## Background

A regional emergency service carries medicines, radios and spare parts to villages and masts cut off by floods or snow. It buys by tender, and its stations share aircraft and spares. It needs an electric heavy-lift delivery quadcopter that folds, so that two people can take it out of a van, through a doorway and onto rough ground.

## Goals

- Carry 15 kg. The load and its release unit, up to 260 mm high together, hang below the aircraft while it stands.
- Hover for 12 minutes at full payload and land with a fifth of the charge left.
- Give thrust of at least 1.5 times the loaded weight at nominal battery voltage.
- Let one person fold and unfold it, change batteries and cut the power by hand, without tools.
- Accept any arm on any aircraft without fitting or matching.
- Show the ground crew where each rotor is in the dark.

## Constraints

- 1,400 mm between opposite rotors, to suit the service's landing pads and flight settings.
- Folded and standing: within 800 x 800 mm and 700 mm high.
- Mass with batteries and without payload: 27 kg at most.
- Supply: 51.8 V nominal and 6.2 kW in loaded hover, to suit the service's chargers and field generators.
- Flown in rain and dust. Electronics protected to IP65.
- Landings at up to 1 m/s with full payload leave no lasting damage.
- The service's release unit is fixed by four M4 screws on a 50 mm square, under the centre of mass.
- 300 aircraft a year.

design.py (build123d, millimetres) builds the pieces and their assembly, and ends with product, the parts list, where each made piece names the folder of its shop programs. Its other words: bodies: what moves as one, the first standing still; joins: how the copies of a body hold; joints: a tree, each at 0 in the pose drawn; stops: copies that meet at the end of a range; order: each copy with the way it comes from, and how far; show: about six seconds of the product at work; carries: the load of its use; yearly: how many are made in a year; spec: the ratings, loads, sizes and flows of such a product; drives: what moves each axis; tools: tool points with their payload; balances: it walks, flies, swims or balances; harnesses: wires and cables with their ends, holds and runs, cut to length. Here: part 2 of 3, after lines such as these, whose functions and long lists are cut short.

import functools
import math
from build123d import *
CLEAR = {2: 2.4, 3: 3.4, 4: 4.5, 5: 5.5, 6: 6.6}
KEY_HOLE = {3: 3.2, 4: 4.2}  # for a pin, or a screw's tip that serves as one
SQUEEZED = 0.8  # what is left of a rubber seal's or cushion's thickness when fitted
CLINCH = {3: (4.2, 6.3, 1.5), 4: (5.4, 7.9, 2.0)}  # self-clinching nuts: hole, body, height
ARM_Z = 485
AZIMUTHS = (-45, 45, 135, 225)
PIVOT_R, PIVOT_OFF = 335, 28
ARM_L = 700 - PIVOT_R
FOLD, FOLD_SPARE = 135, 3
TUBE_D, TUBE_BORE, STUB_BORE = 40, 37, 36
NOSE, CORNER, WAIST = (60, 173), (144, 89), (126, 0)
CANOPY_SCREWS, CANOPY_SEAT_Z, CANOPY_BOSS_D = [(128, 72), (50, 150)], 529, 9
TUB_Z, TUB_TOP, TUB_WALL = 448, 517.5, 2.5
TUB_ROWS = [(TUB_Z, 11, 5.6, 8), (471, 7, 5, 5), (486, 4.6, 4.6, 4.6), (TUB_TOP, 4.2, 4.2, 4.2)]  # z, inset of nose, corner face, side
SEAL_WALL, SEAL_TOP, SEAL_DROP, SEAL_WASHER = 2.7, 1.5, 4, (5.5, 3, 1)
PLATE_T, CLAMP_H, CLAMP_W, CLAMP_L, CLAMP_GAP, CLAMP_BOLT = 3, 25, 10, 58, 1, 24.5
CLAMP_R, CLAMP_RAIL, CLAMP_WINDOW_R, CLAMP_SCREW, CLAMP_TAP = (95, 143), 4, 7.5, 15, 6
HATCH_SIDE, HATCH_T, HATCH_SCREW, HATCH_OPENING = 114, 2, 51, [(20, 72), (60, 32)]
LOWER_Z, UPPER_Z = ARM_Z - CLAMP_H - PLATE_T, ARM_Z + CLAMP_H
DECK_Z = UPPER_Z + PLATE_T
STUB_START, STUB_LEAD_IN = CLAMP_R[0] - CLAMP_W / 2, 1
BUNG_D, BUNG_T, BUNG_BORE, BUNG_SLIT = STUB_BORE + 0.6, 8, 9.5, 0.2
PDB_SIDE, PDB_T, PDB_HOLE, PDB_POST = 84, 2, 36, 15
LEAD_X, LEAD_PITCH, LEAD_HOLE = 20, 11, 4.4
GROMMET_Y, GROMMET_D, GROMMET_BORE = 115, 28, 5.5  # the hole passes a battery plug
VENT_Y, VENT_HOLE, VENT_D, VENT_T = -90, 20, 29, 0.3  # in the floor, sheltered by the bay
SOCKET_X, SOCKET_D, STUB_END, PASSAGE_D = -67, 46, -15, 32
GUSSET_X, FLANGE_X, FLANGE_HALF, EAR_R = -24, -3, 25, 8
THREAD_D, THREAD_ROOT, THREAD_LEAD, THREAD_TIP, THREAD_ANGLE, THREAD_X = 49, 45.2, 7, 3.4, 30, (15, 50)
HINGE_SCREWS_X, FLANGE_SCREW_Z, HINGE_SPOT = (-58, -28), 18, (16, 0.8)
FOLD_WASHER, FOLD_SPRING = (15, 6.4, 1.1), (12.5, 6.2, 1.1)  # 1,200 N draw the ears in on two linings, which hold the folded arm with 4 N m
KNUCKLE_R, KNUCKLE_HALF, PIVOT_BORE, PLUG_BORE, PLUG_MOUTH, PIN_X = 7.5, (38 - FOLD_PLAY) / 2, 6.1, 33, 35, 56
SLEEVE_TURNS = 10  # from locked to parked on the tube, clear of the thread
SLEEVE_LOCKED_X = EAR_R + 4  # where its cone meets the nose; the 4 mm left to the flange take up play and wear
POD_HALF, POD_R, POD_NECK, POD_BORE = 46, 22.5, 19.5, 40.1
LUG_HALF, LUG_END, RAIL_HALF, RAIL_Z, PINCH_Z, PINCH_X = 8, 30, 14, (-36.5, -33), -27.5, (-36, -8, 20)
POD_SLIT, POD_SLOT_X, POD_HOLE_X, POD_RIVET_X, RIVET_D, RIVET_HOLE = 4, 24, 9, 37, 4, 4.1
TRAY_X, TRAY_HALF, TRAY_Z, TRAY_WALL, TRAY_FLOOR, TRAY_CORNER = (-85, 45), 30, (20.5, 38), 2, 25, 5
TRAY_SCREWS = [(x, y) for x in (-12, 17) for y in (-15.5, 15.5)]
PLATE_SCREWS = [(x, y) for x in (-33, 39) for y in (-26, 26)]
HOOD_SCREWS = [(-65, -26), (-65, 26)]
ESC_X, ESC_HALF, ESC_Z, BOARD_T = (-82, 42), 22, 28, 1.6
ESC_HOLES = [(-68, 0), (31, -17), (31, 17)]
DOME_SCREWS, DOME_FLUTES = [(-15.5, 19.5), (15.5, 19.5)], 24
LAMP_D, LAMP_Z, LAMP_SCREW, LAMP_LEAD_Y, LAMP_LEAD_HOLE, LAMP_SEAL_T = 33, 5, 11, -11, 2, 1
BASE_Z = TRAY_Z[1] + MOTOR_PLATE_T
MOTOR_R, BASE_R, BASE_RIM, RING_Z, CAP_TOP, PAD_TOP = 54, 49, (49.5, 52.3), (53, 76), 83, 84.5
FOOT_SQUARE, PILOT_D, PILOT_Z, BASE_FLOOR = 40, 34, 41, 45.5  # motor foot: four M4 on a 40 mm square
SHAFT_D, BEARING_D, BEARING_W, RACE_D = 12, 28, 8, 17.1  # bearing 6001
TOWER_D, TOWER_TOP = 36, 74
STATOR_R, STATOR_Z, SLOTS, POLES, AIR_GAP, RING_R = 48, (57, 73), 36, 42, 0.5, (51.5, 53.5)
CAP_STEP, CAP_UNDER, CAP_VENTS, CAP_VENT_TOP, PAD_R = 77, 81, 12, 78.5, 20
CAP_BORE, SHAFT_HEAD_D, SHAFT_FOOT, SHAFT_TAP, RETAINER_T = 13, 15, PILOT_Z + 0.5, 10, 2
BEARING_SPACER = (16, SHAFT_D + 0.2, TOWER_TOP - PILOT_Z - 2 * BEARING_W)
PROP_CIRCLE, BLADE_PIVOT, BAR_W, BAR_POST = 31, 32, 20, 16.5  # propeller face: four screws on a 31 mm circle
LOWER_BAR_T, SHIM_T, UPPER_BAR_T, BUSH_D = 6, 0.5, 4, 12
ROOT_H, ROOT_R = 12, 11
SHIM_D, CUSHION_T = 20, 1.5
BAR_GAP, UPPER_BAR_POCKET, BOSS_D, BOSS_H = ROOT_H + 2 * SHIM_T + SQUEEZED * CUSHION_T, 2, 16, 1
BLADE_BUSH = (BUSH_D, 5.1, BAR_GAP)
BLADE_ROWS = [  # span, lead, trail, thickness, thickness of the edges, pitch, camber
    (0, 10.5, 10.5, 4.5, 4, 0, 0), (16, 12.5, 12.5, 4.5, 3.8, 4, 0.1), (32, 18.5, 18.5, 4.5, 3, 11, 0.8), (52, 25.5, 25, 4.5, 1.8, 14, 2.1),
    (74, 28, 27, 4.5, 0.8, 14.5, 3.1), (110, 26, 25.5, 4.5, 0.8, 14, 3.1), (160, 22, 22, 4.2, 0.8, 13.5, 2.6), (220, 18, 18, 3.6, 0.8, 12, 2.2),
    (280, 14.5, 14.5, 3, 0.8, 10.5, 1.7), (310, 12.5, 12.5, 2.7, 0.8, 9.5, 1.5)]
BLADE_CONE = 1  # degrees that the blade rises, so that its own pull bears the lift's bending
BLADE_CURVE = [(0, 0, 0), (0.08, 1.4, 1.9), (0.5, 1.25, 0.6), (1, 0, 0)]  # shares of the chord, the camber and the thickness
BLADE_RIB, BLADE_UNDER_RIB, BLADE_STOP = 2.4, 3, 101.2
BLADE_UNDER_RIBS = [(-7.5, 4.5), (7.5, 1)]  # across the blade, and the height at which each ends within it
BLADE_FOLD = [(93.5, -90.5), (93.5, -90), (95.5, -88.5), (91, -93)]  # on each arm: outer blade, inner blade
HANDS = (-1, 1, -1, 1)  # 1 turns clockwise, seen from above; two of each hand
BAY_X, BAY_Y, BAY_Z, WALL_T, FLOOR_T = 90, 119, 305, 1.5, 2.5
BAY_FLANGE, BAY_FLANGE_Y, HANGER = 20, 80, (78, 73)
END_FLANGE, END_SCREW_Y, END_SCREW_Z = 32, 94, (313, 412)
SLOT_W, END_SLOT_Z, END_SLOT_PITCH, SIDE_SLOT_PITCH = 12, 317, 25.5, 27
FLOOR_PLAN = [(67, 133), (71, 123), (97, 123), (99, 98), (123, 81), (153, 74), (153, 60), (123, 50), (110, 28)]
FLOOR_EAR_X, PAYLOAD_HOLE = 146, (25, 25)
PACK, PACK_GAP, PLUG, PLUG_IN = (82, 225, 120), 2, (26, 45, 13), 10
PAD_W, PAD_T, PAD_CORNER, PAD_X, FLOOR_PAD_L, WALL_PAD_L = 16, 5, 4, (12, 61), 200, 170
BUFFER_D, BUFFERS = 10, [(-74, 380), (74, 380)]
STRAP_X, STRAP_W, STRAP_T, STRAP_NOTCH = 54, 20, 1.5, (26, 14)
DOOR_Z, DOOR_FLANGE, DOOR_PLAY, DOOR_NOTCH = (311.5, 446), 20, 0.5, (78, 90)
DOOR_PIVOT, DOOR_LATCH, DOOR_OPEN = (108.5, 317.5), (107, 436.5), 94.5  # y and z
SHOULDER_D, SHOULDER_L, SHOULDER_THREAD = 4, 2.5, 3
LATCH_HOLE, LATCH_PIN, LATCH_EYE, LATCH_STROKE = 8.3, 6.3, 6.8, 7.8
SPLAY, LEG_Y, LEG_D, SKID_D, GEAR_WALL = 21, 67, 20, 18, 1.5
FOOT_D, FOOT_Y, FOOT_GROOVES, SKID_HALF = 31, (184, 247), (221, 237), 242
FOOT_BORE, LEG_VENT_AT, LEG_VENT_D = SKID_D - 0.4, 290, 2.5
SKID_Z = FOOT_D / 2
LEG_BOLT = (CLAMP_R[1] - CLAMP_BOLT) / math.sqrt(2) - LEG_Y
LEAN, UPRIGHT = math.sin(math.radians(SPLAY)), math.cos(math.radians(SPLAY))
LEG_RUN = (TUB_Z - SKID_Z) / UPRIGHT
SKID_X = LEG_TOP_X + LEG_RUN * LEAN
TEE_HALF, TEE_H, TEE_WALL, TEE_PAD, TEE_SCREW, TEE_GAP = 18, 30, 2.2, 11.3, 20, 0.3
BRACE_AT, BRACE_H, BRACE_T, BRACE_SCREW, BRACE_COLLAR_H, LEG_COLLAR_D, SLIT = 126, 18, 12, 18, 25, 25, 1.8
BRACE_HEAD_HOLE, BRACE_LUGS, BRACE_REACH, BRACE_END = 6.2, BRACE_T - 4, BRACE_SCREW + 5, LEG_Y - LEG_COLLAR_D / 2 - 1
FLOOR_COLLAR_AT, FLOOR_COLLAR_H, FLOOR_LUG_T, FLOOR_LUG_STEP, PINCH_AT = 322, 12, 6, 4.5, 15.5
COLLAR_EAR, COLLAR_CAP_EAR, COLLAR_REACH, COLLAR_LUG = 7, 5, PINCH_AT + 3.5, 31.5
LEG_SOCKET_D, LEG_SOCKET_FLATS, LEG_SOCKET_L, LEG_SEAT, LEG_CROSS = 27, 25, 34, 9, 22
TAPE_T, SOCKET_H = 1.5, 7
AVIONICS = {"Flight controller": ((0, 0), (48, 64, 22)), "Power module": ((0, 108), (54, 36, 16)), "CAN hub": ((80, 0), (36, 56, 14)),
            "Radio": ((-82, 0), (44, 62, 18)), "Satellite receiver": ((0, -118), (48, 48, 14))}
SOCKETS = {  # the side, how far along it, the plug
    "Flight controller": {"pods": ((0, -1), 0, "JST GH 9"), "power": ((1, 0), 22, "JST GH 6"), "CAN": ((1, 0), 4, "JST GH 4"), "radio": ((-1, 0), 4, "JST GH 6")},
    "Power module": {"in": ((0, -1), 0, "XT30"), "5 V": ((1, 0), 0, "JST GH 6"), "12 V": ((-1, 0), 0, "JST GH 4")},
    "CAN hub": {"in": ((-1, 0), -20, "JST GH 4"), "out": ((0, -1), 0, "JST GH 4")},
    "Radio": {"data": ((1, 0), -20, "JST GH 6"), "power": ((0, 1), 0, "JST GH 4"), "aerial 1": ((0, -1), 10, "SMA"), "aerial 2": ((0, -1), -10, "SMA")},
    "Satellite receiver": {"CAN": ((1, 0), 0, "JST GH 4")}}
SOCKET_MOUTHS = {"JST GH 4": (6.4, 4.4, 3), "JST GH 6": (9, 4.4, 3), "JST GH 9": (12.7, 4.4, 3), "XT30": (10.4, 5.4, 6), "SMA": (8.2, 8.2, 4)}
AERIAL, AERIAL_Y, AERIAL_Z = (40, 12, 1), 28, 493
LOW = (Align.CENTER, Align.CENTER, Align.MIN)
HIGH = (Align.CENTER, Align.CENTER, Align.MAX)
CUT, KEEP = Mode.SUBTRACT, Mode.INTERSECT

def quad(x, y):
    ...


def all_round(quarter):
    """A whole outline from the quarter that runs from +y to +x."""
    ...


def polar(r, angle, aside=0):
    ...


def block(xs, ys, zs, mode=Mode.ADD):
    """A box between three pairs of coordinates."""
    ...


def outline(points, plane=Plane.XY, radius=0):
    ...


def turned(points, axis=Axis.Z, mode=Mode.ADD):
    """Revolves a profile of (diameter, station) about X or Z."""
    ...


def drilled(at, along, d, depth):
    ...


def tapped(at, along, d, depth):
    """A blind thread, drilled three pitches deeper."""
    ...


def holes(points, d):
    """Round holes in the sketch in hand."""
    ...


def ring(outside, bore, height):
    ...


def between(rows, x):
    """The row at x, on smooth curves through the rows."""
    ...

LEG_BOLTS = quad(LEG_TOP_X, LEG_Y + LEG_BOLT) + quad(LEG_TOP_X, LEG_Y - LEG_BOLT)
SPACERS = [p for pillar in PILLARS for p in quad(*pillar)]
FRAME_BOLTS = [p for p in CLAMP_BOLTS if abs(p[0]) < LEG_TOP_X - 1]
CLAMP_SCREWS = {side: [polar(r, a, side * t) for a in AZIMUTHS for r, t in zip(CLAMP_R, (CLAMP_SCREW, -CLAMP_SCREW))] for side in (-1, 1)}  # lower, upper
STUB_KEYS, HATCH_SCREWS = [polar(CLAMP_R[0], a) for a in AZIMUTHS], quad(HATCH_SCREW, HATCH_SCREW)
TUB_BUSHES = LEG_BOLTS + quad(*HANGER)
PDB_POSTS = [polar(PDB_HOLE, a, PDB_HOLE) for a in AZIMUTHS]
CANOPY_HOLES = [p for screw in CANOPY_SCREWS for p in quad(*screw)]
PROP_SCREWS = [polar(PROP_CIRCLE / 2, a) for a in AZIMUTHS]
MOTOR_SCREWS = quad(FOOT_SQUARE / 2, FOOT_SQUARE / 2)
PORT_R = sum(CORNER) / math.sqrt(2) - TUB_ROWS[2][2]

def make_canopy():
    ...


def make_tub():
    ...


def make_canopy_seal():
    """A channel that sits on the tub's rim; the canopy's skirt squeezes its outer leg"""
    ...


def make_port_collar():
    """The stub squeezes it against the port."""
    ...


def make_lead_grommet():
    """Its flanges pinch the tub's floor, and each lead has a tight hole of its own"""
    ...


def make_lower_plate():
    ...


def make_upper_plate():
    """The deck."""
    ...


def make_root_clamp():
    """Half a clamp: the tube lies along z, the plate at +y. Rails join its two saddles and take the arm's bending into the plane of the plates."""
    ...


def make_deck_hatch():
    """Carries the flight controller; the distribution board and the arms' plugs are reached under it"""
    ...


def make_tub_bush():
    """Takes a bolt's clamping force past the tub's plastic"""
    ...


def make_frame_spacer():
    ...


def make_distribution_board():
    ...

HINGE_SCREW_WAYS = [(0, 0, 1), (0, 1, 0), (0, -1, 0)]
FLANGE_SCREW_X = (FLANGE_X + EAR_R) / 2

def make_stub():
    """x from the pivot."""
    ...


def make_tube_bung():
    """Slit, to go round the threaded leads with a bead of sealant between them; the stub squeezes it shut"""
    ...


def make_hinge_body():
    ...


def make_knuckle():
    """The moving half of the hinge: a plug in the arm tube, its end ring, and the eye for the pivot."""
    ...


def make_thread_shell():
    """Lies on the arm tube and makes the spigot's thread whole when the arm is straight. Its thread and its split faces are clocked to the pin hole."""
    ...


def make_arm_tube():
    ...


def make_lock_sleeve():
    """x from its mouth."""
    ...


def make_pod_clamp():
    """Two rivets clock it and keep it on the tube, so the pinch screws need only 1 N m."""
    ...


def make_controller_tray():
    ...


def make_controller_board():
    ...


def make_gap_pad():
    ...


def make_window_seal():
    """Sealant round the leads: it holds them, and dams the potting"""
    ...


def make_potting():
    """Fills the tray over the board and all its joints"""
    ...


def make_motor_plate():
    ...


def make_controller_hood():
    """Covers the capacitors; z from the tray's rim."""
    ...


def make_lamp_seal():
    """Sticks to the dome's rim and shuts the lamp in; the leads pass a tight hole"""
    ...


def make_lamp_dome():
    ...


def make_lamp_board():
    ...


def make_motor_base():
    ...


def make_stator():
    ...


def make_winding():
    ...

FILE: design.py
def make_magnet_ring():
    with BuildPart() as part:
        turned([(2 * RING_R[0], RING_Z[0]), (2 * RING_R[1], RING_Z[0]), (2 * RING_R[1], RING_Z[1]), (2 * RING_R[0], RING_Z[1])])
        with BuildSketch(Plane.XY.offset(STATOR_Z[0])), PolarLocations(STATOR_R + AIR_GAP, POLES):
            Rectangle(3.5, 6.2, align=(Align.MIN, Align.CENTER))
        extrude(amount=STATOR_Z[1] - STATOR_Z[0])
    return part.part


CAP_SPIGOT = [(2 * RING_R[0] - 0.9, TOWER_TOP), (2 * RING_R[0] - 0.1, TOWER_TOP + 0.4), (2 * RING_R[0] - 0.1, RING_Z[1]), (2 * MOTOR_R, RING_Z[1])]
CAP_FACE = [(2 * PAD_R, PAD_TOP), (2 * PAD_R + 3, CAP_TOP), (2 * MOTOR_R - 3, CAP_TOP), (2 * MOTOR_R, CAP_TOP - 1.5)]


def make_bell_cap():
    with BuildPart() as part:
        turned([(CAP_BORE, TOWER_TOP), *CAP_SPIGOT, *CAP_FACE[::-1], (CAP_BORE + 0.6, PAD_TOP), (CAP_BORE, PAD_TOP - 0.3)])
        for inner, z in ((RACE_D / 2 - 0.3, CAP_STEP), (PAD_R, CAP_UNDER)):  # hollow over the stator
            with BuildSketch():
                Circle(RING_R[0] - 2.5)
                Circle(inner, mode=CUT)
            extrude(amount=z, mode=CUT)
        with BuildSketch(), PolarLocations(RING_R[0], CAP_VENTS):
            Rectangle(10, 7)
        extrude(amount=CAP_VENT_TOP, mode=CUT)
        for x, y in PROP_SCREWS:
            drilled((x, y, 0), (0, 0, 1), 4, PAD_TOP)
    return part.part


SHAFT_TOP = PAD_TOP + LOWER_BAR_T + BAR_GAP - 0.5
SHAFT_JOURNAL, SHAFT_PRESS, SHAFT_PILOT_TOP = SHAFT_D + 0.005, CAP_BORE + 0.04, PAD_TOP + LOWER_BAR_T  # journal 12 k5
SHAFT_SHANK = [(SHAFT_D - 1, SHAFT_FOOT), (SHAFT_JOURNAL, SHAFT_FOOT + 1), (SHAFT_JOURNAL, TOWER_TOP + 1), (SHAFT_PRESS, TOWER_TOP + 2), (SHAFT_PRESS, PAD_TOP)]
SHAFT_HEAD = [(9, SHAFT_TOP), (10, SHAFT_TOP - 0.5), (10, SHAFT_PILOT_TOP), (SHAFT_HEAD_D - 1, SHAFT_PILOT_TOP), (SHAFT_HEAD_D - 0.1, SHAFT_PILOT_TOP - 0.5),
              (SHAFT_HEAD_D - 0.1, PAD_TOP)]


def make_motor_shaft():
    with BuildPart() as part:
        turned([(0, SHAFT_FOOT), *SHAFT_SHANK, *SHAFT_HEAD[::-1], (0, SHAFT_TOP)])
        tapped((0, 0, SHAFT_FOOT), (0, 0, 1), 5, SHAFT_TAP)
    return part.part


def make_bearing_spacer():
    return ring(*BEARING_SPACER)


def make_shaft_retainer():
    return ring(BEARING_SPACER[0], CLEAR[5], RETAINER_T)


# ---------------------------------------------------------------- propellers

def make_lower_hub_bar():
    with BuildPart() as part:
        with BuildSketch():
            SlotCenterToCenter(2 * BLADE_PIVOT, BAR_W, rotation=90)
            add(outline(all_round([(BAR_W / 2, BLADE_PIVOT), (BAR_W / 2, 19), (16.5, 14), (16.5, 4), (13, 0)]), radius=3.5))
            holes([(0, 0)], SHAFT_HEAD_D)
            holes(PROP_SCREWS, CLEAR[4])
            holes([(0, -BLADE_PIVOT), (0, BLADE_PIVOT)], 5)
        extrude(amount=LOWER_BAR_T)
        with BuildSketch(Plane.XY.offset(LOWER_BAR_T)), GridLocations(0, 2 * BAR_POST + 1, 1, 2):
            SlotOverall(15, 5)
        extrude(amount=BAR_GAP)
        Cone(SHAFT_HEAD_D / 2 + 0.5, SHAFT_HEAD_D / 2 - 0.5, 1, align=LOW, mode=CUT)
    return part.part


def make_upper_hub_bar():
    with BuildPart() as part:
        with BuildSketch():
            SlotCenterToCenter(2 * BLADE_PIVOT, BAR_W, rotation=90)
        extrude(amount=UPPER_BAR_T)
        with GridLocations(0, 2 * BLADE_PIVOT, 1, 2):
            Cylinder(BOSS_D / 2, UPPER_BAR_T + BOSS_H, align=LOW)
            Cylinder(BLADE_BUSH[1] / 2, UPPER_BAR_T + BOSS_H, align=LOW, mode=CUT)
        with BuildSketch(Plane.XY.offset(UPPER_BAR_T)):
            Circle(7.5)
            for side in (-1, 1):
                add(outline([(-7.5, side * 10), (7.5, side * 10), (4, side * 23), (-4, side * 23)], radius=2))
        extrude(amount=-UPPER_BAR_POCKET, mode=CUT)
    return part.part


def blade_stations():
    """Along the span: the plane of each section, with its x from the leading to the trailing edge, and its sizes."""
    tip, count = BLADE_ROWS[-1][0], 19
    for k in range(count + 1):
        span, lead, trail, thick, edge, pitch, camber = between(BLADE_ROWS, tip * (k / count) ** 1.4)
        c, s = polar(1, pitch)
        plane = Plane((span, 0, span * math.tan(math.radians(BLADE_CONE))), x_dir=(0, c, -s), z_dir=(1, 0, 0))
        yield plane, lead, trail, thick, max(edge, BLADE_ROWS[-1][4]), camber


def blade_curve(lead, trail, camber, swell=0, level=0):
    return [(f * (lead + trail) - lead, level + camber * c + swell * t) for f, c, t in BLADE_CURVE]


def make_blade_cw():
    sections = []
    for plane, lead, trail, thick, edge, camber in blade_stations():
        with BuildSketch(plane) as section:
            with BuildLine():
                for side in (1, -1):
                    Bezier(*blade_curve(lead, trail, camber, side * (thick - edge) / 2, side * edge / 2))
                for x in (-lead, trail):
                    Line((x, -edge / 2), (x, edge / 2))
            make_face()
        sections.append(section.sketch)
    (tip, lead, trail), face = BLADE_ROWS[-1][:3], ROOT_H / 2
    with BuildPart() as part:
        loft(sections)
        extrude(outline([(tip + 1, 5 - lead), (tip + 1, -lead - 2), (tip - 8, -lead - 2)]), 20, both=True, mode=CUT)
        extrude(outline([(5, 0.6), (38, 1.4), (38, 3.5), (5, face - 0.3)], Plane.XZ), BLADE_RIB / 2, both=True)  # rib on the neck
        for y, end in BLADE_UNDER_RIBS:  # two more lead the pull into the eye's flanks
            extrude(outline([(5, 0), (5, 0.3 - face), (14, 0.3 - face), (50, end)], Plane.XZ.offset(-y)), BLADE_UNDER_RIB / 2, both=True)
        turned([(0, -face), (2 * ROOT_R - 0.3, -face), (2 * ROOT_R, 0), (2 * ROOT_R - 0.3, face), (0, face)])
        Cylinder(BUSH_D / 2 + 0.1, ROOT_H, mode=CUT)
    return part.part


def make_blade_ccw():
    with BuildPart() as part:
        mirror(make_blade_cw(), Plane.XZ)
    return part.part


def make_blade_bush():
    return ring(*BLADE_BUSH)


# ---------------------------------------------------------------- battery bay

def channel(width, flange, plane):
    """A bent channel's section: its back lies on the plane's x axis, its flanges point to +y."""
    with BuildSketch(plane) as sketch:
        RectangleRounded(width, 3 * flange, 2 * WALL_T, align=(Align.CENTER, Align.MIN))
        with Locations((0, WALL_T)):
            RectangleRounded(width - 2 * WALL_T, 3 * flange, WALL_T, align=(Align.CENTER, Align.MIN), mode=CUT)
        Rectangle(2 * width, 2 * flange, mode=KEEP)
    return sketch.sketch


BAY_H, BAY_MID = TUB_Z - BAY_Z, (TUB_Z + BAY_Z) / 2
END_W, END_H = 2 * (BAY_X - WALL_T), BAY_H - 1
DOOR_W, DOOR_H = END_W - 2 * DOOR_PLAY, DOOR_Z[1] - DOOR_Z[0]
RELIEF = (2, 2 * WALL_T + 1)


def side_wall_openings(hand):
    """x along the bay, y from half height. The door is at x = -hand; its latch is in the wall of hand -1."""
    with BuildSketch() as sketch:
        with GridLocations(2 * SIDE_SLOT_PITCH, 62, 4, 2):
            SlotOverall(47, SLOT_W, rotation=90)
        with GridLocations(2 * SIDE_SLOT_PITCH, 0, 3, 1):
            SlotOverall(60, SLOT_W, rotation=90)
        with Locations(*[(hand * END_SCREW_Y, z - BAY_MID) for z in END_SCREW_Z]):
            Circle(CLEAR[3] / 2)
        with Locations((-hand * DOOR_PIVOT[0], DOOR_PIVOT[1] - BAY_MID)):
            Circle(KEY_HOLE[SHOULDER_D] / 2)
        if hand < 0:
            with Locations((DOOR_LATCH[0], DOOR_LATCH[1] - BAY_MID)):
                Circle(LATCH_HOLE / 2)
    return sketch.sketch


def make_side_wall(hand=1):
    """Its outer face on z = 0, flanges toward +z."""
    with BuildPart() as part:
        extrude(channel(BAY_H, BAY_FLANGE, Plane.YZ), BAY_FLANGE_Y, both=True)
        with BuildSketch():
            Rectangle(2 * BAY_Y, BAY_H)
            with GridLocations(0, BAY_H, 1, 2):
                Rectangle(2 * (BAY_FLANGE_Y + RELIEF[0]), 2 * RELIEF[1], mode=CUT)
        extrude(amount=WALL_T)
        extrude(side_wall_openings(hand), WALL_T, mode=CUT)
        for x in (-HANGER[1], HANGER[1]):
            drilled((x, -BAY_H / 2, BAY_X - HANGER[0]), (0, 1, 0), CLINCH[4][0], BAY_H)
    return part.part


def make_latch_wall():
    return make_side_wall(-1)


def end_wall_openings():
    with BuildSketch() as sketch:
        for row in range(5):
            y = END_SLOT_Z + row * END_SLOT_PITCH - BAY_MID
            with Locations(*([(0, y)] if row % 2 else [(-31.5, y), (31.5, y)])):
                SlotOverall(64 if row % 2 else 47, SLOT_W + 1)
    return sketch.sketch


def make_end_wall():
    """Its outer face on z = 0."""
    with BuildPart() as part:
        extrude(channel(END_W, END_FLANGE, Plane.XZ), END_H / 2, both=True)
        extrude(end_wall_openings(), WALL_T, mode=CUT)
        for z in END_SCREW_Z:
            drilled((-END_W / 2, z - BAY_MID, BAY_Y - END_SCREW_Y), (1, 0, 0), CLINCH[3][0], END_W)
    return part.part


def door_notches():
    """Both battery plugs stand out through the large one, whose open top lets the door swing past their leads; the small ones clear the straps."""
    with BuildSketch() as sketch:
        with Locations((0, DOOR_H)):
            RectangleRounded(DOOR_NOTCH[0], 2 * DOOR_NOTCH[1], 6)
        with GridLocations(2 * STRAP_X, 0, 2, 1):
            RectangleRounded(STRAP_NOTCH[0], 2 * STRAP_NOTCH[1], 3)
    return sketch.sketch


def make_bay_door():
    """Drops open on to the floor's lip. Its outer face on z = 0, y from its lower edge"""
    with BuildPart() as part:
        extrude(channel(DOOR_W, DOOR_FLANGE, Plane.XZ), DOOR_H, dir=(0, 1, 0))
        extrude(door_notches(), WALL_T, mode=CUT)
        drilled((-DOOR_W / 2, DOOR_PIVOT[1] - DOOR_Z[0], BAY_Y - DOOR_PIVOT[0]), (1, 0, 0), CLINCH[3][0], DOOR_W)
        drilled((-DOOR_W / 2, DOOR_LATCH[1] - DOOR_Z[0], BAY_Y - DOOR_LATCH[0]), (1, 0, 0), LATCH_EYE, WALL_T)
    return part.part


def make_bay_floor():
    with BuildPart() as part:
        with BuildSketch():
            add(outline(all_round(FLOOR_PLAN), radius=3))
            holes(quad(FLOOR_EAR_X, LEG_Y) + quad(*HANGER), CLEAR[4])
            holes(quad(*PAYLOAD_HOLE), CLINCH[4][0])  # payload: four M4 on a 50 mm square
            with Locations(*quad(STRAP_X, PACK[1] / 2 + STRAP_T / 2)):
                SlotOverall(STRAP_W + 4, 3, mode=CUT)
        extrude(amount=FLOOR_T)
    return part.part


def make_battery_pad(length=FLOOR_PAD_L):
    """A runner along the way that the pack slides"""
    with BuildPart() as part:
        with BuildSketch():
            RectangleRounded(PAD_W, length, PAD_CORNER)
        extrude(amount=PAD_T)
    return part.part


def make_wall_pad():
    return make_battery_pad(WALL_PAD_L)


def make_battery():
    """A cased pack of 56 cells with its socket in the end, at half height, so that it fits either side of the bay"""
    with BuildPart() as part:
        Box(*PACK)
        fillet(part.edges(), 4)
        with BuildSketch(Plane.XZ.offset(-PACK[1] / 2)), Locations((LEAD_X - (PACK[0] + PACK_GAP) / 2, 0)):
            RectangleRounded(PLUG[0] - 0.04, PLUG[2] - 0.04, 3)
        extrude(amount=PLUG_IN, mode=CUT)
    return part.part


def make_battery_plug():
    with BuildPart() as part:
        Box(*PLUG, align=(Align.CENTER, Align.MIN, Align.CENTER))
        fillet(part.edges().filter_by(Axis.Y), 3)
        with BuildSketch(Plane.YZ), Locations((PLUG[1] - 12, 0)), GridLocations(4, PLUG[2], 4, 2):  # grip
            Circle(1)
        extrude(amount=PLUG[0], both=True, mode=CUT)
    return part.part


def make_battery_strap():
    high = FLOOR_T + PAD_T + PACK[2]
    with BuildPart() as part:
        with BuildSketch(Plane.YZ), Locations((0, high / 2)):
            RectangleRounded(PACK[1] + 2 * STRAP_T, high + 2 * STRAP_T, 2)
            RectangleRounded(PACK[1], high, 0.5, mode=CUT)
        extrude(amount=STRAP_W / 2, both=True)
    return part.part


# ---------------------------------------------------------------- landing gear: z up the leg, y along the skid, x outward

def make_leg():
    with BuildPart() as part:
        with BuildSketch(Plane.XY.offset(SKID_D / 2)):
            Circle(LEG_D / 2)
            Circle(LEG_D / 2 - GEAR_WALL, mode=CUT)
        extrude(amount=LEG_RUN - LEG_SEAT - SKID_D / 2)
        drilled((-LEG_D, 0, TEE_SCREW), (1, 0, 0), CLEAR[3], 2 * LEG_D)
        drilled((-LEG_D, 0, LEG_RUN - LEG_CROSS), (1, 0, 0), CLEAR[4], 2 * LEG_D)
        drilled((0, 0, LEG_VENT_AT), (1, 0, 0), LEG_VENT_D, LEG_D)
    return part.part


def make_skid():
    with BuildPart() as part:
        with BuildSketch(Plane.XZ):
            Circle(SKID_D / 2)
            Circle(SKID_D / 2 - GEAR_WALL, mode=CUT)
        extrude(amount=SKID_HALF, both=True)
        for y in (-LEG_Y, LEG_Y):
            drilled((-SKID_D, y, 0), (1, 0, 0), CLEAR[3], 2 * SKID_D)
    return part.part


def tee_body(wall):
    """The skid and the leg with a skin of that thickness."""
    with BuildPart() as part:
        Cylinder(SKID_D / 2 + wall, 2 * TEE_HALF + 2, rotation=(90, 0, 180))
        Cylinder(LEG_D / 2 + wall, TEE_H + 1, align=LOW, rotation=(0, 0, 180))
        Sphere(LEG_D / 2 + wall, arc_size2=0, align=HIGH, rotation=(0, 0, 180))
    return part.part


def make_tee_half():
    with BuildPart() as part:
        add(tee_body(TEE_WALL))
        add(tee_body(0), mode=CUT)
        with BuildSketch(Plane.YZ.offset(TEE_GAP)):  # a gap at the seam, draft on the three ends, flats for the bolts
            Rectangle(2 * TEE_HALF, 2 * TEE_H)
        extrude(amount=TEE_PAD - TEE_GAP, taper=1, mode=KEEP)
        for z in (0, TEE_SCREW):
            drilled((0, 0, z), (1, 0, 0), CLEAR[3], TEE_PAD + 1)
    return part.part


def make_foot():
    """z along the skid, from the skid's middle."""
    start, end = FOOT_Y
    with BuildPart() as part:
        turned([(0, end), (0, SKID_HALF), (FOOT_BORE, SKID_HALF), (FOOT_BORE, start), (23, start), (FOOT_D, FOOT_GROOVES[0] - 3), (FOOT_D, end)])
        fillet(part.edges().filter_by(GeomType.CIRCLE).sort_by(Axis.Z)[-1], 6)
        for z in FOOT_GROOVES:
            turned([(FOOT_D + 1, z - 1.1), (FOOT_D - 2.4, z - 0.6), (FOOT_D - 2.4, z + 0.6), (FOOT_D + 1, z + 1.1)], mode=CUT)
    return part.part


def make_brace_collar():
    with BuildPart() as part:
        with BuildSketch() as sketch:
            Circle(LEG_COLLAR_D / 2)
            Rectangle(BRACE_REACH, BRACE_LUGS, align=(Align.MIN, Align.CENTER))
            fillet([v for v in sketch.vertices() if 0 < v.X < LEG_COLLAR_D / 2], 0.5)
            Circle(LEG_D / 2 + 0.02, mode=CUT)
            Rectangle(BRACE_REACH, 2 * SLIT, align=(Align.MIN, Align.CENTER), mode=CUT)
        extrude(amount=BRACE_COLLAR_H / 2, both=True)
        drilled((BRACE_SCREW, -BRACE_T, 0), (0, 1, 0), CLEAR[3], 2 * BRACE_T)
    return part.part


def make_brace():
    with BuildPart() as part:
        with BuildSketch():
            Rectangle(BRACE_T, 2 * BRACE_END)
            with GridLocations(0, 27, 1, 3):
                RectangleRounded(BRACE_LUGS, 19, 3.5, mode=CUT)
            with GridLocations(0, 2 * BRACE_END, 1, 2):
                RectangleRounded(BRACE_LUGS + 0.1, 27, 3.5, mode=CUT)
        extrude(amount=BRACE_H / 2, both=True)
        for side in (-1, 1):
            drilled((-BRACE_T, side * (LEG_Y - BRACE_SCREW), 0), (1, 0, 0), CLEAR[3], 2 * BRACE_T)
            drilled((0, side * (LEG_Y - BRACE_SCREW), 0), (1, 0, 0), BRACE_HEAD_HOLE, BRACE_T)  # the bolt's head passes, and bears on the collar
    return part.part


# The bay floor's top under the collar's screw, seen from the collar
FLOOR_SEAT = Rot(0, SPLAY, 0) * Pos(FLOOR_EAR_X - SKID_X + FLOOR_COLLAR_AT * LEAN, 0, BAY_Z - SKID_Z - FLOOR_COLLAR_AT * UPRIGHT)


def half_collar(ear, side, lug=0):
    """One half of a ring round the leg, on that side in x, with an ear for a screw at each end."""
    with BuildSketch() as sketch:
        Circle(LEG_COLLAR_D / 2)
        Rectangle(2 * ear, 2 * COLLAR_REACH)
        if lug:
            Rectangle(2 * lug, 12)
        fillet([v for v in sketch.vertices() if abs(math.hypot(v.X, v.Y) - LEG_COLLAR_D / 2) < 0.01 and abs(v.Y) > 1], 1.7)
        Circle(LEG_D / 2, mode=CUT)
        with Locations((side * (CLAMP_GAP / 2 + 25), 0)):
            Rectangle(50, 50, mode=KEEP)
    return sketch.sketch


def make_collar_cap():
    with BuildPart() as part:
        extrude(half_collar(COLLAR_CAP_EAR, 1), FLOOR_COLLAR_H / 2, both=True)
        for y in (-PINCH_AT, PINCH_AT):
            drilled((0, y, 0), (1, 0, 0), CLEAR[3], LEG_D)
    return part.part


def make_floor_collar():
    with BuildPart() as part:
        extrude(half_collar(COLLAR_EAR, -1, COLLAR_LUG), FLOOR_COLLAR_H / 2, both=True)
        for y in (-PINCH_AT, PINCH_AT):
            drilled((0, y, 0), (-1, 0, 0), 3, LEG_D)
        with Locations(FLOOR_SEAT):
            Box(60, 40, 20, align=HIGH, mode=CUT)
            Cylinder(CLEAR[4] / 2, 20, align=LOW, mode=CUT)
            with Locations((FLOOR_LUG_STEP - 10, 0, FLOOR_LUG_T)):
                Box(20, 40, 20, align=LOW, mode=CUT)
    return part.part

def make_leg_socket():
    """From the point where the leg's axis meets the tub"""
    with BuildPart() as part:
        with BuildSketch(Plane.XY.offset(-LEG_SOCKET_L)):
            Circle(LEG_SOCKET_D / 2)
            Rectangle(LEG_SOCKET_FLATS, 40, mode=KEEP)
        extrude(amount=LEG_SOCKET_L)
        flange = all_round([(4, LEG_BOLT + 5.5), (LEG_SOCKET_FLATS / 2, 8)])
        extrude(outline(flange, Plane.XY.offset(-LEG_SEAT), 4), 20, dir=(0, 0, 1))
        turned([(0, -LEG_SOCKET_L), (LEG_D + 1.1, -LEG_SOCKET_L), (LEG_D + 0.1, 0.5 - LEG_SOCKET_L), (LEG_D + 0.1, -LEG_SEAT), (0, -LEG_SEAT)], mode=CUT)
        drilled((-LEG_D, 0, -LEG_CROSS), (1, 0, 0), CLEAR[4], 2 * LEG_D)
        with Locations(Rot(0, SPLAY, 0)):
            Box(80, 80, 30, align=LOW, mode=CUT)
            with GridLocations(0, 2 * LEG_BOLT, 1, 2):
                Cylinder(2, 12, align=HIGH, mode=CUT)
    return part.part


# ---------------------------------------------------------------- bought units and standard parts

def socket_place(unit, name):
    (u, v), along, plug = SOCKETS[unit][name]
    w, l, _ = AVIONICS[unit][1]
    return ((u * w / 2, along) if u else (along, v * l / 2)), (u, v), plug


def make_unit(name):
    """A boxed unit on its foam tape."""
    w, l, h = AVIONICS[name][1]
    with BuildPart() as part:
        Box(w - 4, l - 4, TAPE_T, align=LOW)
        with BuildSketch(Plane.XY.offset(TAPE_T)):
            RectangleRounded(w, l, 16 if name == "Satellite receiver" else 3)
        extrude(amount=h)
        chamfer(part.edges().group_by(Axis.Z)[-1], 1)
        for at, (u, v), plug in (socket_place(name, key) for key in SOCKETS[name]):
            with Locations(Plane((*at, TAPE_T + SOCKET_H), (-v, u, 0), (u, v, 0))):
                Box(*SOCKET_MOUTHS[plug], align=HIGH, mode=CUT)
        if name == "Radio":  # its fan
            with BuildSketch(Plane.XY.offset(TAPE_T + h)):
                Circle(15)
                Circle(6, mode=CUT)
                with PolarLocations(10, 7):
                    Rectangle(13, 1.5, rotation=25, mode=CUT)
            extrude(amount=-4, mode=CUT)
    return part.part


def make_cable_clip():
    with BuildPart() as part:
        Box(10, 14, 1, align=LOW)
        block((-3, 3), (-3.5, 3.5), (0, 12))
        drilled((-5, 0, TAPE_T + SOCKET_H), (1, 0, 0), 3.6, 10)
    return part.part


HEADS = {"ISO4762": {3: (5.5, 3, 2.5), 4: (7, 4, 3)}, "ISO7380": {3: (5.7, 1.65, 2), 4: (7.6, 2.2, 2.5), 5: (9.5, 2.75, 3), 6: (10.5, 3.3, 4)},
         "TAPPING": {2.2: (4.2, 1.8, 1.3)}}  # across, high, key
NUTS = {3: (5.5, 2.4, 4), 4: (7, 3.2, 5), 6: (10, 5.2, 7)}  # ISO 10511: across flats, hexagon, whole height


@functools.cache
def make_screw(standard, d, length):
    across, high, key = HEADS[standard][d]
    with BuildPart() as part:
        with BuildSketch(Plane.XZ):
            with BuildLine():
                crown = (0.65 * key, high) if standard == "ISO7380" else (0.45 * across, high)
                rim = (across / 2, (0.15 if standard == "ISO7380" else 0.9) * high)
                Polyline(crown, (0, high), (0, -length), (0.4 * d, -length), (d / 2, 0.1 * d - length), (d / 2, 0), (across / 2, 0), rim)
                RadiusArc(crown, rim, 0.6 * across)
            make_face()
        revolve()
        with BuildSketch(Plane.XY.offset(high)):
            RegularPolygon(key / 2, 6, major_radius=False)
        extrude(amount=-0.55 * high, mode=CUT)
    return part.part


@functools.cache
def make_locknut(d):
    flats, hexagon, high = NUTS[d]
    with BuildPart() as part:
        with BuildSketch():
            RegularPolygon(flats / 2, 6, major_radius=False)
        extrude(amount=hexagon)
        Cone(0.49 * flats, 0.43 * flats, high, align=LOW)
        Cylinder(d / 2, high, align=LOW, mode=CUT)
    return part.part


@functools.cache
def make_clinch_nut(d):
    shank, across, high = CLINCH[d]
    with BuildPart() as part:
        turned([(d, -0.9), (shank, -0.9), (shank, 0), (across, 0), (across, high), (d, high)])
    return part.part


def make_nut():
    with BuildPart() as part:
        with BuildSketch():
            RegularPolygon(NUTS[3][0] / 2, 6, major_radius=False)
            Circle(1.5, mode=CUT)
        extrude(amount=NUTS[3][1])
    return part.part


def make_board_post():
    with BuildPart() as part:
        with BuildSketch():
            RegularPolygon(2.75, 6, major_radius=False)
        extrude(amount=PDB_POST)
        Cylinder(1.5, 5, align=HIGH)
        drilled((0, 0, PDB_POST), (0, 0, -1), 3, 8)
    return part.part


def make_rivet():
    """As set, through the pod clamp and the tube."""
    grip = POD_R - TUBE_BORE / 2 + 0.2
    with BuildPart() as part:
        turned([(2, 1.3), (4, 1.2), (8, 0.4), (8, 0), (RIVET_D, 0), (RIVET_D, -grip), (5.4, -grip), (5.4, -grip - 1.5), (RIVET_D, -grip - 3), (2, -grip - 3)])
    return part.part


def make_buffer():
    with BuildPart() as part:
        Cone(0.42 * BUFFER_D, BUFFER_D / 2, PAD_T, align=HIGH)
    return part.part


def make_shoulder_screw():
    """From its shoulder."""
    with BuildPart() as part:
        turned([(0, -SHOULDER_THREAD), (3, -SHOULDER_THREAD), (3, 0), (SHOULDER_D, 0), (SHOULDER_D, SHOULDER_L), (7, SHOULDER_L), (7, SHOULDER_L + 3), (0, SHOULDER_L + 3)])
        with BuildSketch(Plane.XY.offset(SHOULDER_L + 3)):
            RegularPolygon(1, 6, major_radius=False)
        extrude(amount=-2, mode=CUT)
    return part.part


def make_latch_body():
    """From the wall's outer face, its shank flared behind the wall; the spring is inside."""
    bore, shank, flare = LATCH_PIN + 0.1, LATCH_HOLE - 0.1, LATCH_HOLE + 1.2
    with BuildPart() as part:
        turned([(bore, -WALL_T - 0.3), (flare, -WALL_T - 0.3), (flare, -WALL_T), (shank, -WALL_T), (shank, 0), (10.3, 0), (10.3, 12), (bore, 12)])
    return part.part


def make_latch_pin():
    tip = -WALL_T - LATCH_STROKE
    with BuildPart() as part:
        turned([(0, tip), (LATCH_PIN - 2, tip), (LATCH_PIN, tip + 1), (LATCH_PIN, 12), (10, 12), (10, 17), (12.7, 18), (12.7, 22), (0, 22)])
    return part.part


def make_aerial():
    with BuildPart() as part:
        Box(*AERIAL, align=LOW)
        Box(4, 4, 3, align=LOW)
    return part.part


def make_vent():
    """Gives the sealed body and its barometer the outside pressure, and keeps water out"""
    with BuildPart() as part:
        Cylinder(VENT_D / 2, VENT_T, align=LOW)
    return part.part


def make_pin():
    with BuildPart() as part:
        Cylinder(1.5, 5, align=LOW)
        chamfer(part.edges().filter_by(GeomType.CIRCLE), 0.3)
    return part.part


# ---------------------------------------------------------------- where the pieces stand

def facing(at, way):
    """A place whose z points along way."""
    return Plane(at, z_dir=way).location


def each(frames, *places):
    return [frame * place for frame in frames for place in places]


def level(points, z, down=False):
    return [Pos(x, y, z) * Rot(180 * down, 0, 0) for x, y in points]


ARMS = range(4)
STUBS = [Rot(0, 0, azimuth) * Pos(0, 0, ARM_Z) for azimuth in AZIMUTHS]
HINGES = each(STUBS, Pos(PIVOT_R, 0, 0))
PIVOTS = each(HINGES, Pos(0, -PIVOT_OFF, 0))
OUTER_ARMS = each(PIVOTS, Rot(0, 0, -FOLD) * Pos(0, PIVOT_OFF, 0))
SLEEVES = each(OUTER_ARMS, Pos(SLEEVE_LOCKED_X + SLEEVE_TURNS * THREAD_LEAD, 0, 0) * Rot(360 * SLEEVE_TURNS, 0, 0))
PODS = each(OUTER_ARMS, Pos(ARM_L, 0, 0))
DOMES = each(PODS, Plane.YZ.offset(POD_HALF + SQUEEZED * LAMP_SEAL_T).location)
HUBS = each(PODS, Pos(0, 0, PAD_TOP))
BLADE_PINS = each(HUBS, Pos(0, BLADE_PIVOT, LOWER_BAR_T), Pos(0, -BLADE_PIVOT, LOWER_BAR_T))
BLADES = [pin * Pos(0, 0, SHIM_T + ROOT_H / 2) * Rot(0, 0, (90, 270)[i % 2] + BLADE_FOLD[i // 2][i % 2]) for i, pin in enumerate(BLADE_PINS)]
STUB_BUNG_R = STUB_START + 14
PDB = Pos(0, 0, LOWER_Z + PLATE_T + PDB_POST) * Rot(0, 0, AZIMUTHS[0])
SIDES = [Rot(0, 0, 0), Rot(0, 0, 180)]
GEARS = each(SIDES, Pos(SKID_X, 0, SKID_Z) * Rot(0, -SPLAY, 0))
LEGS = each(GEARS, Pos(0, -LEG_Y, 0), Pos(0, LEG_Y, 0))
FLOOR_COLLARS = each(LEGS, Pos(0, 0, FLOOR_COLLAR_AT))
BRACE_BOLTS = each(GEARS, *[Pos(0, side * (LEG_Y - BRACE_SCREW), BRACE_AT) for side in (-1, 1)])
TEE_BOLTS = each(LEGS, Pos(0, 0, 0), Pos(0, 0, TEE_SCREW))
CROSS_BOLTS = each(LEGS, Pos(0, 0, LEG_RUN - LEG_CROSS))
WALL_SCREWS = [facing((side * BAY_X, -END_SCREW_Y, z), (side, 0, 0)) for side in (-1, 1) for z in END_SCREW_Z]
WALLS = each(SIDES, Plane((BAY_X, 0, BAY_MID), (0, -1, 0), (-1, 0, 0)).location)
DOOR_SCREWS = [facing((side * DOOR_W / 2, *DOOR_PIVOT), (side, 0, 0)) for side in (-1, 1)]
LATCH = facing((-BAY_X, *DOOR_LATCH), (-1, 0, 0))
FLOOR_Z, PACK_Z = BAY_Z - FLOOR_T, BAY_Z + PAD_T
PLUG_Y, PLUG_Z = PACK[1] / 2 - PLUG_IN, PACK_Z + PACK[2] / 2
PACKS = [Pos(0, 0, PLUG_Z) * Rot(0, turn, 0) for turn in (0, 180)]
ON_DECK = {name: Pos(*at, DECK_Z + HATCH_T * (name == "Flight controller")) for name, (at, _) in AVIONICS.items()}
CLIPS = each(STUBS[::2], Pos(CLAMP_R[0], -CLAMP_BOLT / 2, DECK_Z - ARM_Z) * Rot(0, 0, 90))
WAIST_ANGLE = math.degrees(math.atan2(CORNER[0] - WAIST[0], CORNER[1]))
AERIALS = each(SIDES, Pos(*WAIST, AERIAL_Z) * Rot(0, 0, WAIST_ANGLE) * Plane((-TUB_ROWS[2][3] - TUB_WALL, -AERIAL_Y, 0), (0, -1, 0), (-1, 0, 0)).location)


def outward(x):
    return facing((x, 0, 0), (math.copysign(1, x), 0, 0))


def copies(piece, places):
    return [place * piece for place in places]


if __name__ == "__main__":
    assembly = Compound(children=[
        Pos() * make_tub(),  # Tub-1
        Pos() * make_canopy(),  # Canopy-1
        Pos(0, 0, TUB_TOP) * make_canopy_seal(),  # Canopy seal-1
        *copies(ring(*SEAL_WASHER), level(CANOPY_HOLES, CANOPY_SEAT_Z)),  # Sealing washer
        *copies(make_screw("ISO7380", 3, 20), level(CANOPY_HOLES, CANOPY_SEAT_Z + SQUEEZED * SEAL_WASHER[2])),  # Canopy screw
        *copies(make_port_collar(), each(STUBS, outward(PORT_R))),  # Port collar
        *copies(make_lead_grommet(), level([(LEAD_X, GROMMET_Y), (-LEAD_X, GROMMET_Y)], TUB_Z, True)),  # Lead grommet
        Pos(0, VENT_Y, TUB_Z + TUB_WALL) * make_vent(),  # Membrane vent-1
        Pos(0, 0, LOWER_Z) * make_lower_plate(),  # Lower plate-1
        Pos(0, 0, UPPER_Z) * make_upper_plate(),  # Upper plate-1
        *copies(make_root_clamp(), [stub * Rot(turn, 0, 0) * Plane.YZ.offset(sum(CLAMP_R) / 2).location for turn in (180, 0) for stub in STUBS]),  # Root clamp
        *copies(make_screw("ISO7380", 3, 8), level(CLAMP_SCREWS[-1], LOWER_Z, True) + level(CLAMP_SCREWS[1], DECK_Z)),  # Clamp screw
        *copies(make_screw("ISO7380", 4, 10), level(STUB_KEYS, DECK_Z)),  # Stub screw
        *copies(make_tub_bush(), level(TUB_BUSHES, TUB_Z)),  # Tub bush
        Pos(0, 0, DECK_Z) * make_deck_hatch(),  # Deck hatch-1
        *copies(make_screw("ISO7380", 3, 5), level(HATCH_SCREWS, DECK_Z + HATCH_T)),  # Hatch screw
        *copies(make_frame_spacer(), level(SPACERS, LOWER_Z + PLATE_T)),  # Frame spacer
        *copies(make_screw("ISO7380", 4, 10), level(SPACERS, LOWER_Z, True) + level(SPACERS, DECK_Z)),  # Spacer screw
        *copies(make_screw("ISO4762", 4, 60), level(FRAME_BOLTS, DECK_Z)),  # Frame bolt
        *copies(make_clinch_nut(4), level(FRAME_BOLTS, LOWER_Z, True)),  # Frame nut
        *copies(make_screw("ISO4762", 4, 75), level(LEG_BOLTS[:4], DECK_Z)),  # Leg bolt
        *copies(make_screw("ISO4762", 4, 20), level(LEG_BOLTS[4:], LOWER_Z + PLATE_T)),  # Leg screw
        *copies(make_board_post(), level(PDB_POSTS, LOWER_Z + PLATE_T)),  # Board post
        PDB * make_distribution_board(),  # Distribution board-1
        *copies(make_screw("ISO7380", 3, 8), level(PDB_POSTS, PDB.position.Z + PDB_T)),  # Distribution screw
        ON_DECK["Flight controller"] * make_unit("Flight controller"),  # Flight controller-1
        ON_DECK["Power module"] * make_unit("Power module"),  # Power module-1
        ON_DECK["CAN hub"] * make_unit("CAN hub"),  # CAN hub-1
        ON_DECK["Radio"] * make_unit("Radio"),  # Radio-1
        ON_DECK["Satellite receiver"] * make_unit("Satellite receiver"),  # Satellite receiver-1
        *copies(make_cable_clip(), CLIPS),  # Cable clip
        *copies(make_aerial(), AERIALS),  # Aerial

        *copies(make_stub(), HINGES),  # Stub
        *copies(make_tube_bung(), each(STUBS, outward(STUB_BUNG_R - BUNG_T / 2))),  # Tube bung
        *copies(make_hinge_body(), HINGES),  # Hinge body
        *copies(make_screw("ISO7380", 3, 5), each(HINGES, *[facing((x, 0, 0), way) * Pos(0, 0, SOCKET_D / 2) for way in HINGE_SCREW_WAYS for x in HINGE_SCREWS_X])),  # Hinge screw
        *copies(make_screw("ISO4762", 3, 6), each(HINGES, *[facing((FLANGE_SCREW_X, FLANGE_HALF, z), (0, 1, 0)) for z in (-FLANGE_SCREW_Z, FLANGE_SCREW_Z)])),  # Flange screw
        *copies(make_screw("ISO7380", 6, 60), each(PIVOTS, Pos(0, 0, -FLANGE_HALF - FOLD_SPRING[2]) * Rot(180, 0, 0))),  # Pivot bolt
        *copies(ring(*FOLD_SPRING), each(PIVOTS, Pos(0, 0, -FLANGE_HALF - FOLD_SPRING[2]))),  # Pivot spring washer
        *copies(ring(12, 6.4, 1.6), each(PIVOTS, Pos(0, 0, FLANGE_HALF))),  # Pivot washer
        *copies(make_locknut(6), each(PIVOTS, Pos(0, 0, FLANGE_HALF + 1.6))),  # Pivot nut
        *copies(ring(*FOLD_WASHER), each(PIVOTS, Pos(0, 0, KNUCKLE_HALF), Pos(0, 0, -KNUCKLE_HALF - FOLD_WASHER[2]))),  # Thrust washer
        *copies(make_knuckle(), OUTER_ARMS),  # Knuckle
        *copies(make_thread_shell(), OUTER_ARMS),  # Thread shell
        *copies(make_pin(), each(OUTER_ARMS, facing((PIN_X, -PLUG_BORE / 2 - 0.3, 0), (0, -1, 0)))),  # Shell pin
        *copies(make_arm_tube(), OUTER_ARMS),  # Arm tube
        *copies(make_lock_sleeve(), SLEEVES),  # Lock sleeve

        *copies(make_pod_clamp(), PODS),  # Pod clamp
        *copies(make_screw("ISO4762", 4, 16), each(PODS, *[facing((x, LUG_HALF, PINCH_Z), (0, 1, 0)) for x in PINCH_X])),  # Pod screw
        *copies(make_rivet(), each(PODS, *[facing((POD_RIVET_X, side * POD_R, 0), (0, side, 0)) for side in (-1, 1)])),  # Pod rivet
        *copies(make_controller_tray(), PODS),  # Controller tray
        *copies(make_screw("ISO7380", 4, 8), each(PODS, *level(TRAY_SCREWS, TRAY_FLOOR))),  # Tray screw
        *copies(make_gap_pad(), PODS),  # Thermal pad
        *copies(make_controller_board(), each(PODS, Pos(0, 0, ESC_Z))),  # Controller board
        *copies(make_screw("ISO7380", 3, 6), each(PODS, *level(ESC_HOLES, ESC_Z + BOARD_T))),  # Controller screw
        *copies(make_window_seal(), PODS),  # Window seal
        *copies(make_potting(), PODS),  # Potting
        *copies(make_motor_plate(), each(PODS, Pos(0, 0, TRAY_Z[1]))),  # Motor plate
        *copies(make_screw("ISO4762", 3, 20), each(PODS, *level(PLATE_SCREWS, POD_R, True))),  # Plate screw
        *copies(make_controller_hood(), each(PODS, Pos(0, 0, TRAY_Z[1]))),  # Controller hood
        *copies(make_screw("ISO7380", 3, 10), each(PODS, *level(HOOD_SCREWS, BASE_Z))),  # Hood screw
        *copies(make_lamp_dome(), DOMES),  # Lamp dome
        *copies(make_lamp_seal(), each(DOMES, Pos(0, 0, -LAMP_SEAL_T))),  # Lamp seal
        *copies(make_screw("ISO7380", 3, 8), each(DOMES, *level(DOME_SCREWS, 2))),  # Dome screw
        *copies(make_lamp_board(), each(DOMES, Pos(0, 0, LAMP_Z))),  # Lamp board
        *copies(make_screw("TAPPING", 2.2, 6.5), each(DOMES, *level([(-LAMP_SCREW, 0), (LAMP_SCREW, 0)], LAMP_Z, True))),  # Lamp screw

        *copies(make_motor_base(), PODS),  # Motor base
        *copies(make_screw("ISO7380", 4, 12), each(PODS, *level(MOTOR_SCREWS, TRAY_Z[1], True))),  # Motor screw
        *copies(make_stator(), PODS),  # Stator
        *copies(make_winding(), PODS),  # Winding
        *copies(ring(BEARING_D, RACE_D + 0.1, BEARING_W), each(PODS, Pos(0, 0, PILOT_Z), Pos(0, 0, TOWER_TOP - BEARING_W))),  # Bearing outer ring
        *copies(ring(RACE_D, SHAFT_D, BEARING_W), each(PODS, Pos(0, 0, PILOT_Z), Pos(0, 0, TOWER_TOP - BEARING_W))),  # Bearing inner ring
        *copies(make_bearing_spacer(), each(PODS, Pos(0, 0, PILOT_Z + BEARING_W))),  # Bearing spacer
        *copies(make_motor_shaft(), PODS),  # Motor shaft
        *copies(make_shaft_retainer(), each(PODS, Pos(0, 0, PILOT_Z - RETAINER_T))),  # Shaft retainer
        *copies(make_screw("ISO7380", 5, 10), each(PODS, *level([(0, 0)], PILOT_Z - RETAINER_T, True))),  # Shaft screw
        *copies(make_bell_cap(), PODS),  # Bell cap
        *copies(make_magnet_ring(), PODS),  # Magnet ring

        *copies(make_lower_hub_bar(), HUBS),  # Lower hub bar
        *copies(make_screw("ISO7380", 4, 12), each(HUBS, *level(PROP_SCREWS, LOWER_BAR_T))),  # Hub screw
        *copies(make_blade_bush(), BLADE_PINS),  # Blade bush
        *copies(ring(SHIM_D, BUSH_D + 0.2, SHIM_T), each(BLADE_PINS, Pos(0, 0, 0), Pos(0, 0, SHIM_T + ROOT_H))),  # Blade washer
        *copies(ring(SHIM_D, BUSH_D + 0.2, CUSHION_T), each(BLADE_PINS, Pos(0, 0, 2 * SHIM_T + ROOT_H))),  # Blade cushion
        *copies(make_blade_cw(), [place for i, place in enumerate(BLADES) if HANDS[i // 2] > 0]),  # Blade CW
        *copies(make_blade_ccw(), [place for i, place in enumerate(BLADES) if HANDS[i // 2] < 0]),  # Blade CCW
        *copies(make_upper_hub_bar(), each(HUBS, Pos(0, 0, LOWER_BAR_T + BAR_GAP))),  # Upper hub bar
        *copies(make_screw("ISO7380", 5, 25), each(BLADE_PINS, Pos(0, 0, BAR_GAP + UPPER_BAR_T + BOSS_H))),  # Blade bolt

        Pos(0, 0, FLOOR_Z) * make_bay_floor(),  # Bay floor-1
        *copies(make_clinch_nut(4), level(quad(*PAYLOAD_HOLE), BAY_Z)),  # Payload nut
        WALLS[0] * make_side_wall(),  # Side wall-1
        WALLS[1] * make_latch_wall(),  # Latch wall-1
        *copies(make_clinch_nut(4), each(SIDES, *level(quad(*HANGER)[::3], BAY_Z + WALL_T), *level(quad(*HANGER)[::3], TUB_Z - WALL_T, True))),  # Side wall nut
        *copies(make_screw("ISO7380", 4, 6), level(quad(*HANGER), FLOOR_Z, True)),  # Floor screw
        *copies(make_screw("ISO7380", 4, 16), level(quad(*HANGER), LOWER_Z + PLATE_T)),  # Hanger screw
        Plane((0, -BAY_Y, BAY_MID), (-1, 0, 0), (0, 1, 0)).location * make_end_wall(),  # End wall-1
        *copies(make_clinch_nut(3), each(WALL_SCREWS, Pos(0, 0, -2 * WALL_T) * Rot(180, 0, 0))),  # End wall nut
        *copies(make_screw("ISO7380", 3, 5), WALL_SCREWS),  # End wall screw
        Plane((0, BAY_Y, DOOR_Z[0]), (1, 0, 0), (0, -1, 0)).location * make_bay_door(),  # Bay door-1
        *copies(make_clinch_nut(3), each(DOOR_SCREWS, Pos(0, 0, -WALL_T) * Rot(180, 0, 0))),  # Door nut
        *copies(make_shoulder_screw(), DOOR_SCREWS),  # Door screw
        LATCH * make_latch_body(),  # Latch body-1
        LATCH * make_latch_pin(),  # Latch pin-1
        *copies(make_buffer(), [facing((x, side * (BAY_Y - WALL_T), z), (0, side, 0)) for side in (-1, 1) for x, z in BUFFERS]),  # Battery buffer
        *copies(make_battery_pad(), each(SIDES, *[Pos(x, 0, BAY_Z) for x in PAD_X])),  # Battery pad
        *copies(make_wall_pad(), each(WALLS, Pos(0, 0, WALL_T) * Rot(0, 0, 90))),  # Wall pad
        *copies(make_battery(), each(PACKS, Pos((PACK[0] + PACK_GAP) / 2, 0, 0))),  # Battery
        *copies(make_battery_plug(), each(PACKS, Pos(LEAD_X, PLUG_Y, 0))),  # Battery plug
        *copies(make_battery_strap(), each(SIDES, Pos(STRAP_X, 0, FLOOR_Z))),  # Battery strap

        *copies(make_skid(), GEARS),  # Skid
        *copies(make_foot(), each(GEARS, Rot(90, 0, 0), Rot(-90, 0, 0))),  # Foot
        *copies(make_leg(), LEGS),  # Leg
        *copies(make_tee_half(), each(LEGS, *SIDES)),  # Tee half
        *copies(make_screw("ISO7380", 3, 25), each(TEE_BOLTS, outward(TEE_PAD))),  # Tee bolt
        *copies(make_nut(), each(TEE_BOLTS, outward(-TEE_PAD))),  # Tee nut
        *copies(make_brace_collar(), [leg * Pos(0, 0, BRACE_AT) * Rot(0, 0, (90, -90)[i % 2]) for i, leg in enumerate(LEGS)]),  # Brace collar
        *copies(make_brace(), each(GEARS, Pos(0, 0, BRACE_AT))),  # Brace
        *copies(make_screw("ISO7380", 3, 16), each(BRACE_BOLTS, outward(BRACE_LUGS / 2))),  # Brace bolt
        *copies(make_locknut(3), each(BRACE_BOLTS, outward(-BRACE_T / 2))),  # Brace nut
        *copies(make_floor_collar(), FLOOR_COLLARS),  # Floor collar
        *copies(make_collar_cap(), FLOOR_COLLARS),  # Collar cap
        *copies(make_screw("ISO7380", 3, 12), each(FLOOR_COLLARS, *[Pos(0, y, 0) * outward(COLLAR_CAP_EAR) for y in (-PINCH_AT, PINCH_AT)])),  # Collar screw
        *copies(make_screw("ISO7380", 4, 16), each(FLOOR_COLLARS, FLOOR_SEAT * Pos(0, 0, -FLOOR_T) * Rot(180, 0, 0))),  # Ear bolt
        *copies(make_locknut(4), each(FLOOR_COLLARS, FLOOR_SEAT * Pos(0, 0, FLOOR_LUG_T))),  # Ear nut
        *copies(make_leg_socket(), each(LEGS, Pos(0, 0, LEG_RUN))),  # Leg socket
        *copies(make_screw("ISO7380", 4, 30), each(CROSS_BOLTS, outward(LEG_SOCKET_FLATS / 2))),  # Socket bolt
        *copies(make_locknut(4), each(CROSS_BOLTS, outward(-LEG_SOCKET_FLATS / 2))),  # Socket nut
    ])


# ---------------------------------------------------------------- the product

UP, DOWN = (0, 0, 1), (0, 0, -1)
PLUS_X, MINUS_X, PLUS_Y, MINUS_Y = (1, 0, 0), (-1, 0, 0), (0, 1, 0), (0, -1, 0)


def point(frame, x=0, y=0, z=0):
    return [round(v, 3) for v in (frame * Pos(x, y, z)).position]


def heading(frame, way):
    return [round(v, 6) for v in (frame * Pos(way)).position - frame.position]


def one(piece, k=0):
    return f"{piece}-{k + 1}"


def some(piece, count, k=0):
    """The k-th set of so many copies."""
    return [one(piece, k * count + i) for i in range(count)]


def put(names, way=UP, travel=40, frame=Pos()):
    return {"put": [names] if isinstance(names, str) else names, "from": heading(frame, way), "travel": travel}


def poured(name):
    return {"put": [name], "in_place": "poured"}


def group(name, first, *steps):
    return {"group": name, "steps": [{"put": [first]}, *steps]}


BLACK, GREY, SILVER = "#262626 anodised", "#707070 anodised", "aluminium"
AL6061, AL7075, AL5052 = "aluminium 6061-T6", "aluminium 7075-T6", "aluminium 5052-H32"
MADE = [
    ("ASA", "#f01e1e plastic", ["Canopy"]),
    ("PA6-GF30", "#262626 plastic", ["Tub", "Tee half"]),
    ("PPA-GF30", "#484848 plastic", ["Blade CW", "Blade CCW"]),
    ("PC", "clear", ["Lamp dome"]),
    ("silicone", "black rubber", ["Canopy seal"]),
    ("rubber EPDM", "black rubber", ["Port collar", "Lead grommet", "Foot", "Tube bung", "Battery pad", "Wall pad", "Lamp seal"]),
    (AL7075, BLACK, ["Knuckle", "Lower hub bar", "Upper hub bar"]),
    (AL7075, BLACK, ["Leg", "Skid"]),
    (AL6061, BLACK, ["Lower plate", "Upper plate", "Deck hatch", "Root clamp", "Frame spacer", "Tub bush", "Stub", "Hinge body", "Thread shell", "Lock sleeve",
                     "Bay floor", "Brace", "Brace collar", "Floor collar", "Collar cap", "Leg socket"]),
    (AL5052, BLACK, ["Side wall", "Latch wall", "End wall", "Bay door"]),
    (AL6061, SILVER, ["Pod clamp", "Controller tray", "Controller hood", "Motor plate"]),
    (AL7075, GREY, ["Motor base", "Bell cap"]),
    ("stainless steel 420", "stainless steel", ["Motor shaft"]),
    ("stainless steel 304", "stainless steel", ["Bearing spacer", "Shaft retainer", "Blade bush"]),
    ("FR4", "green plastic", ["Distribution board", "Controller board"]),
    ("FR4", "white plastic", ["Lamp board"]),
]
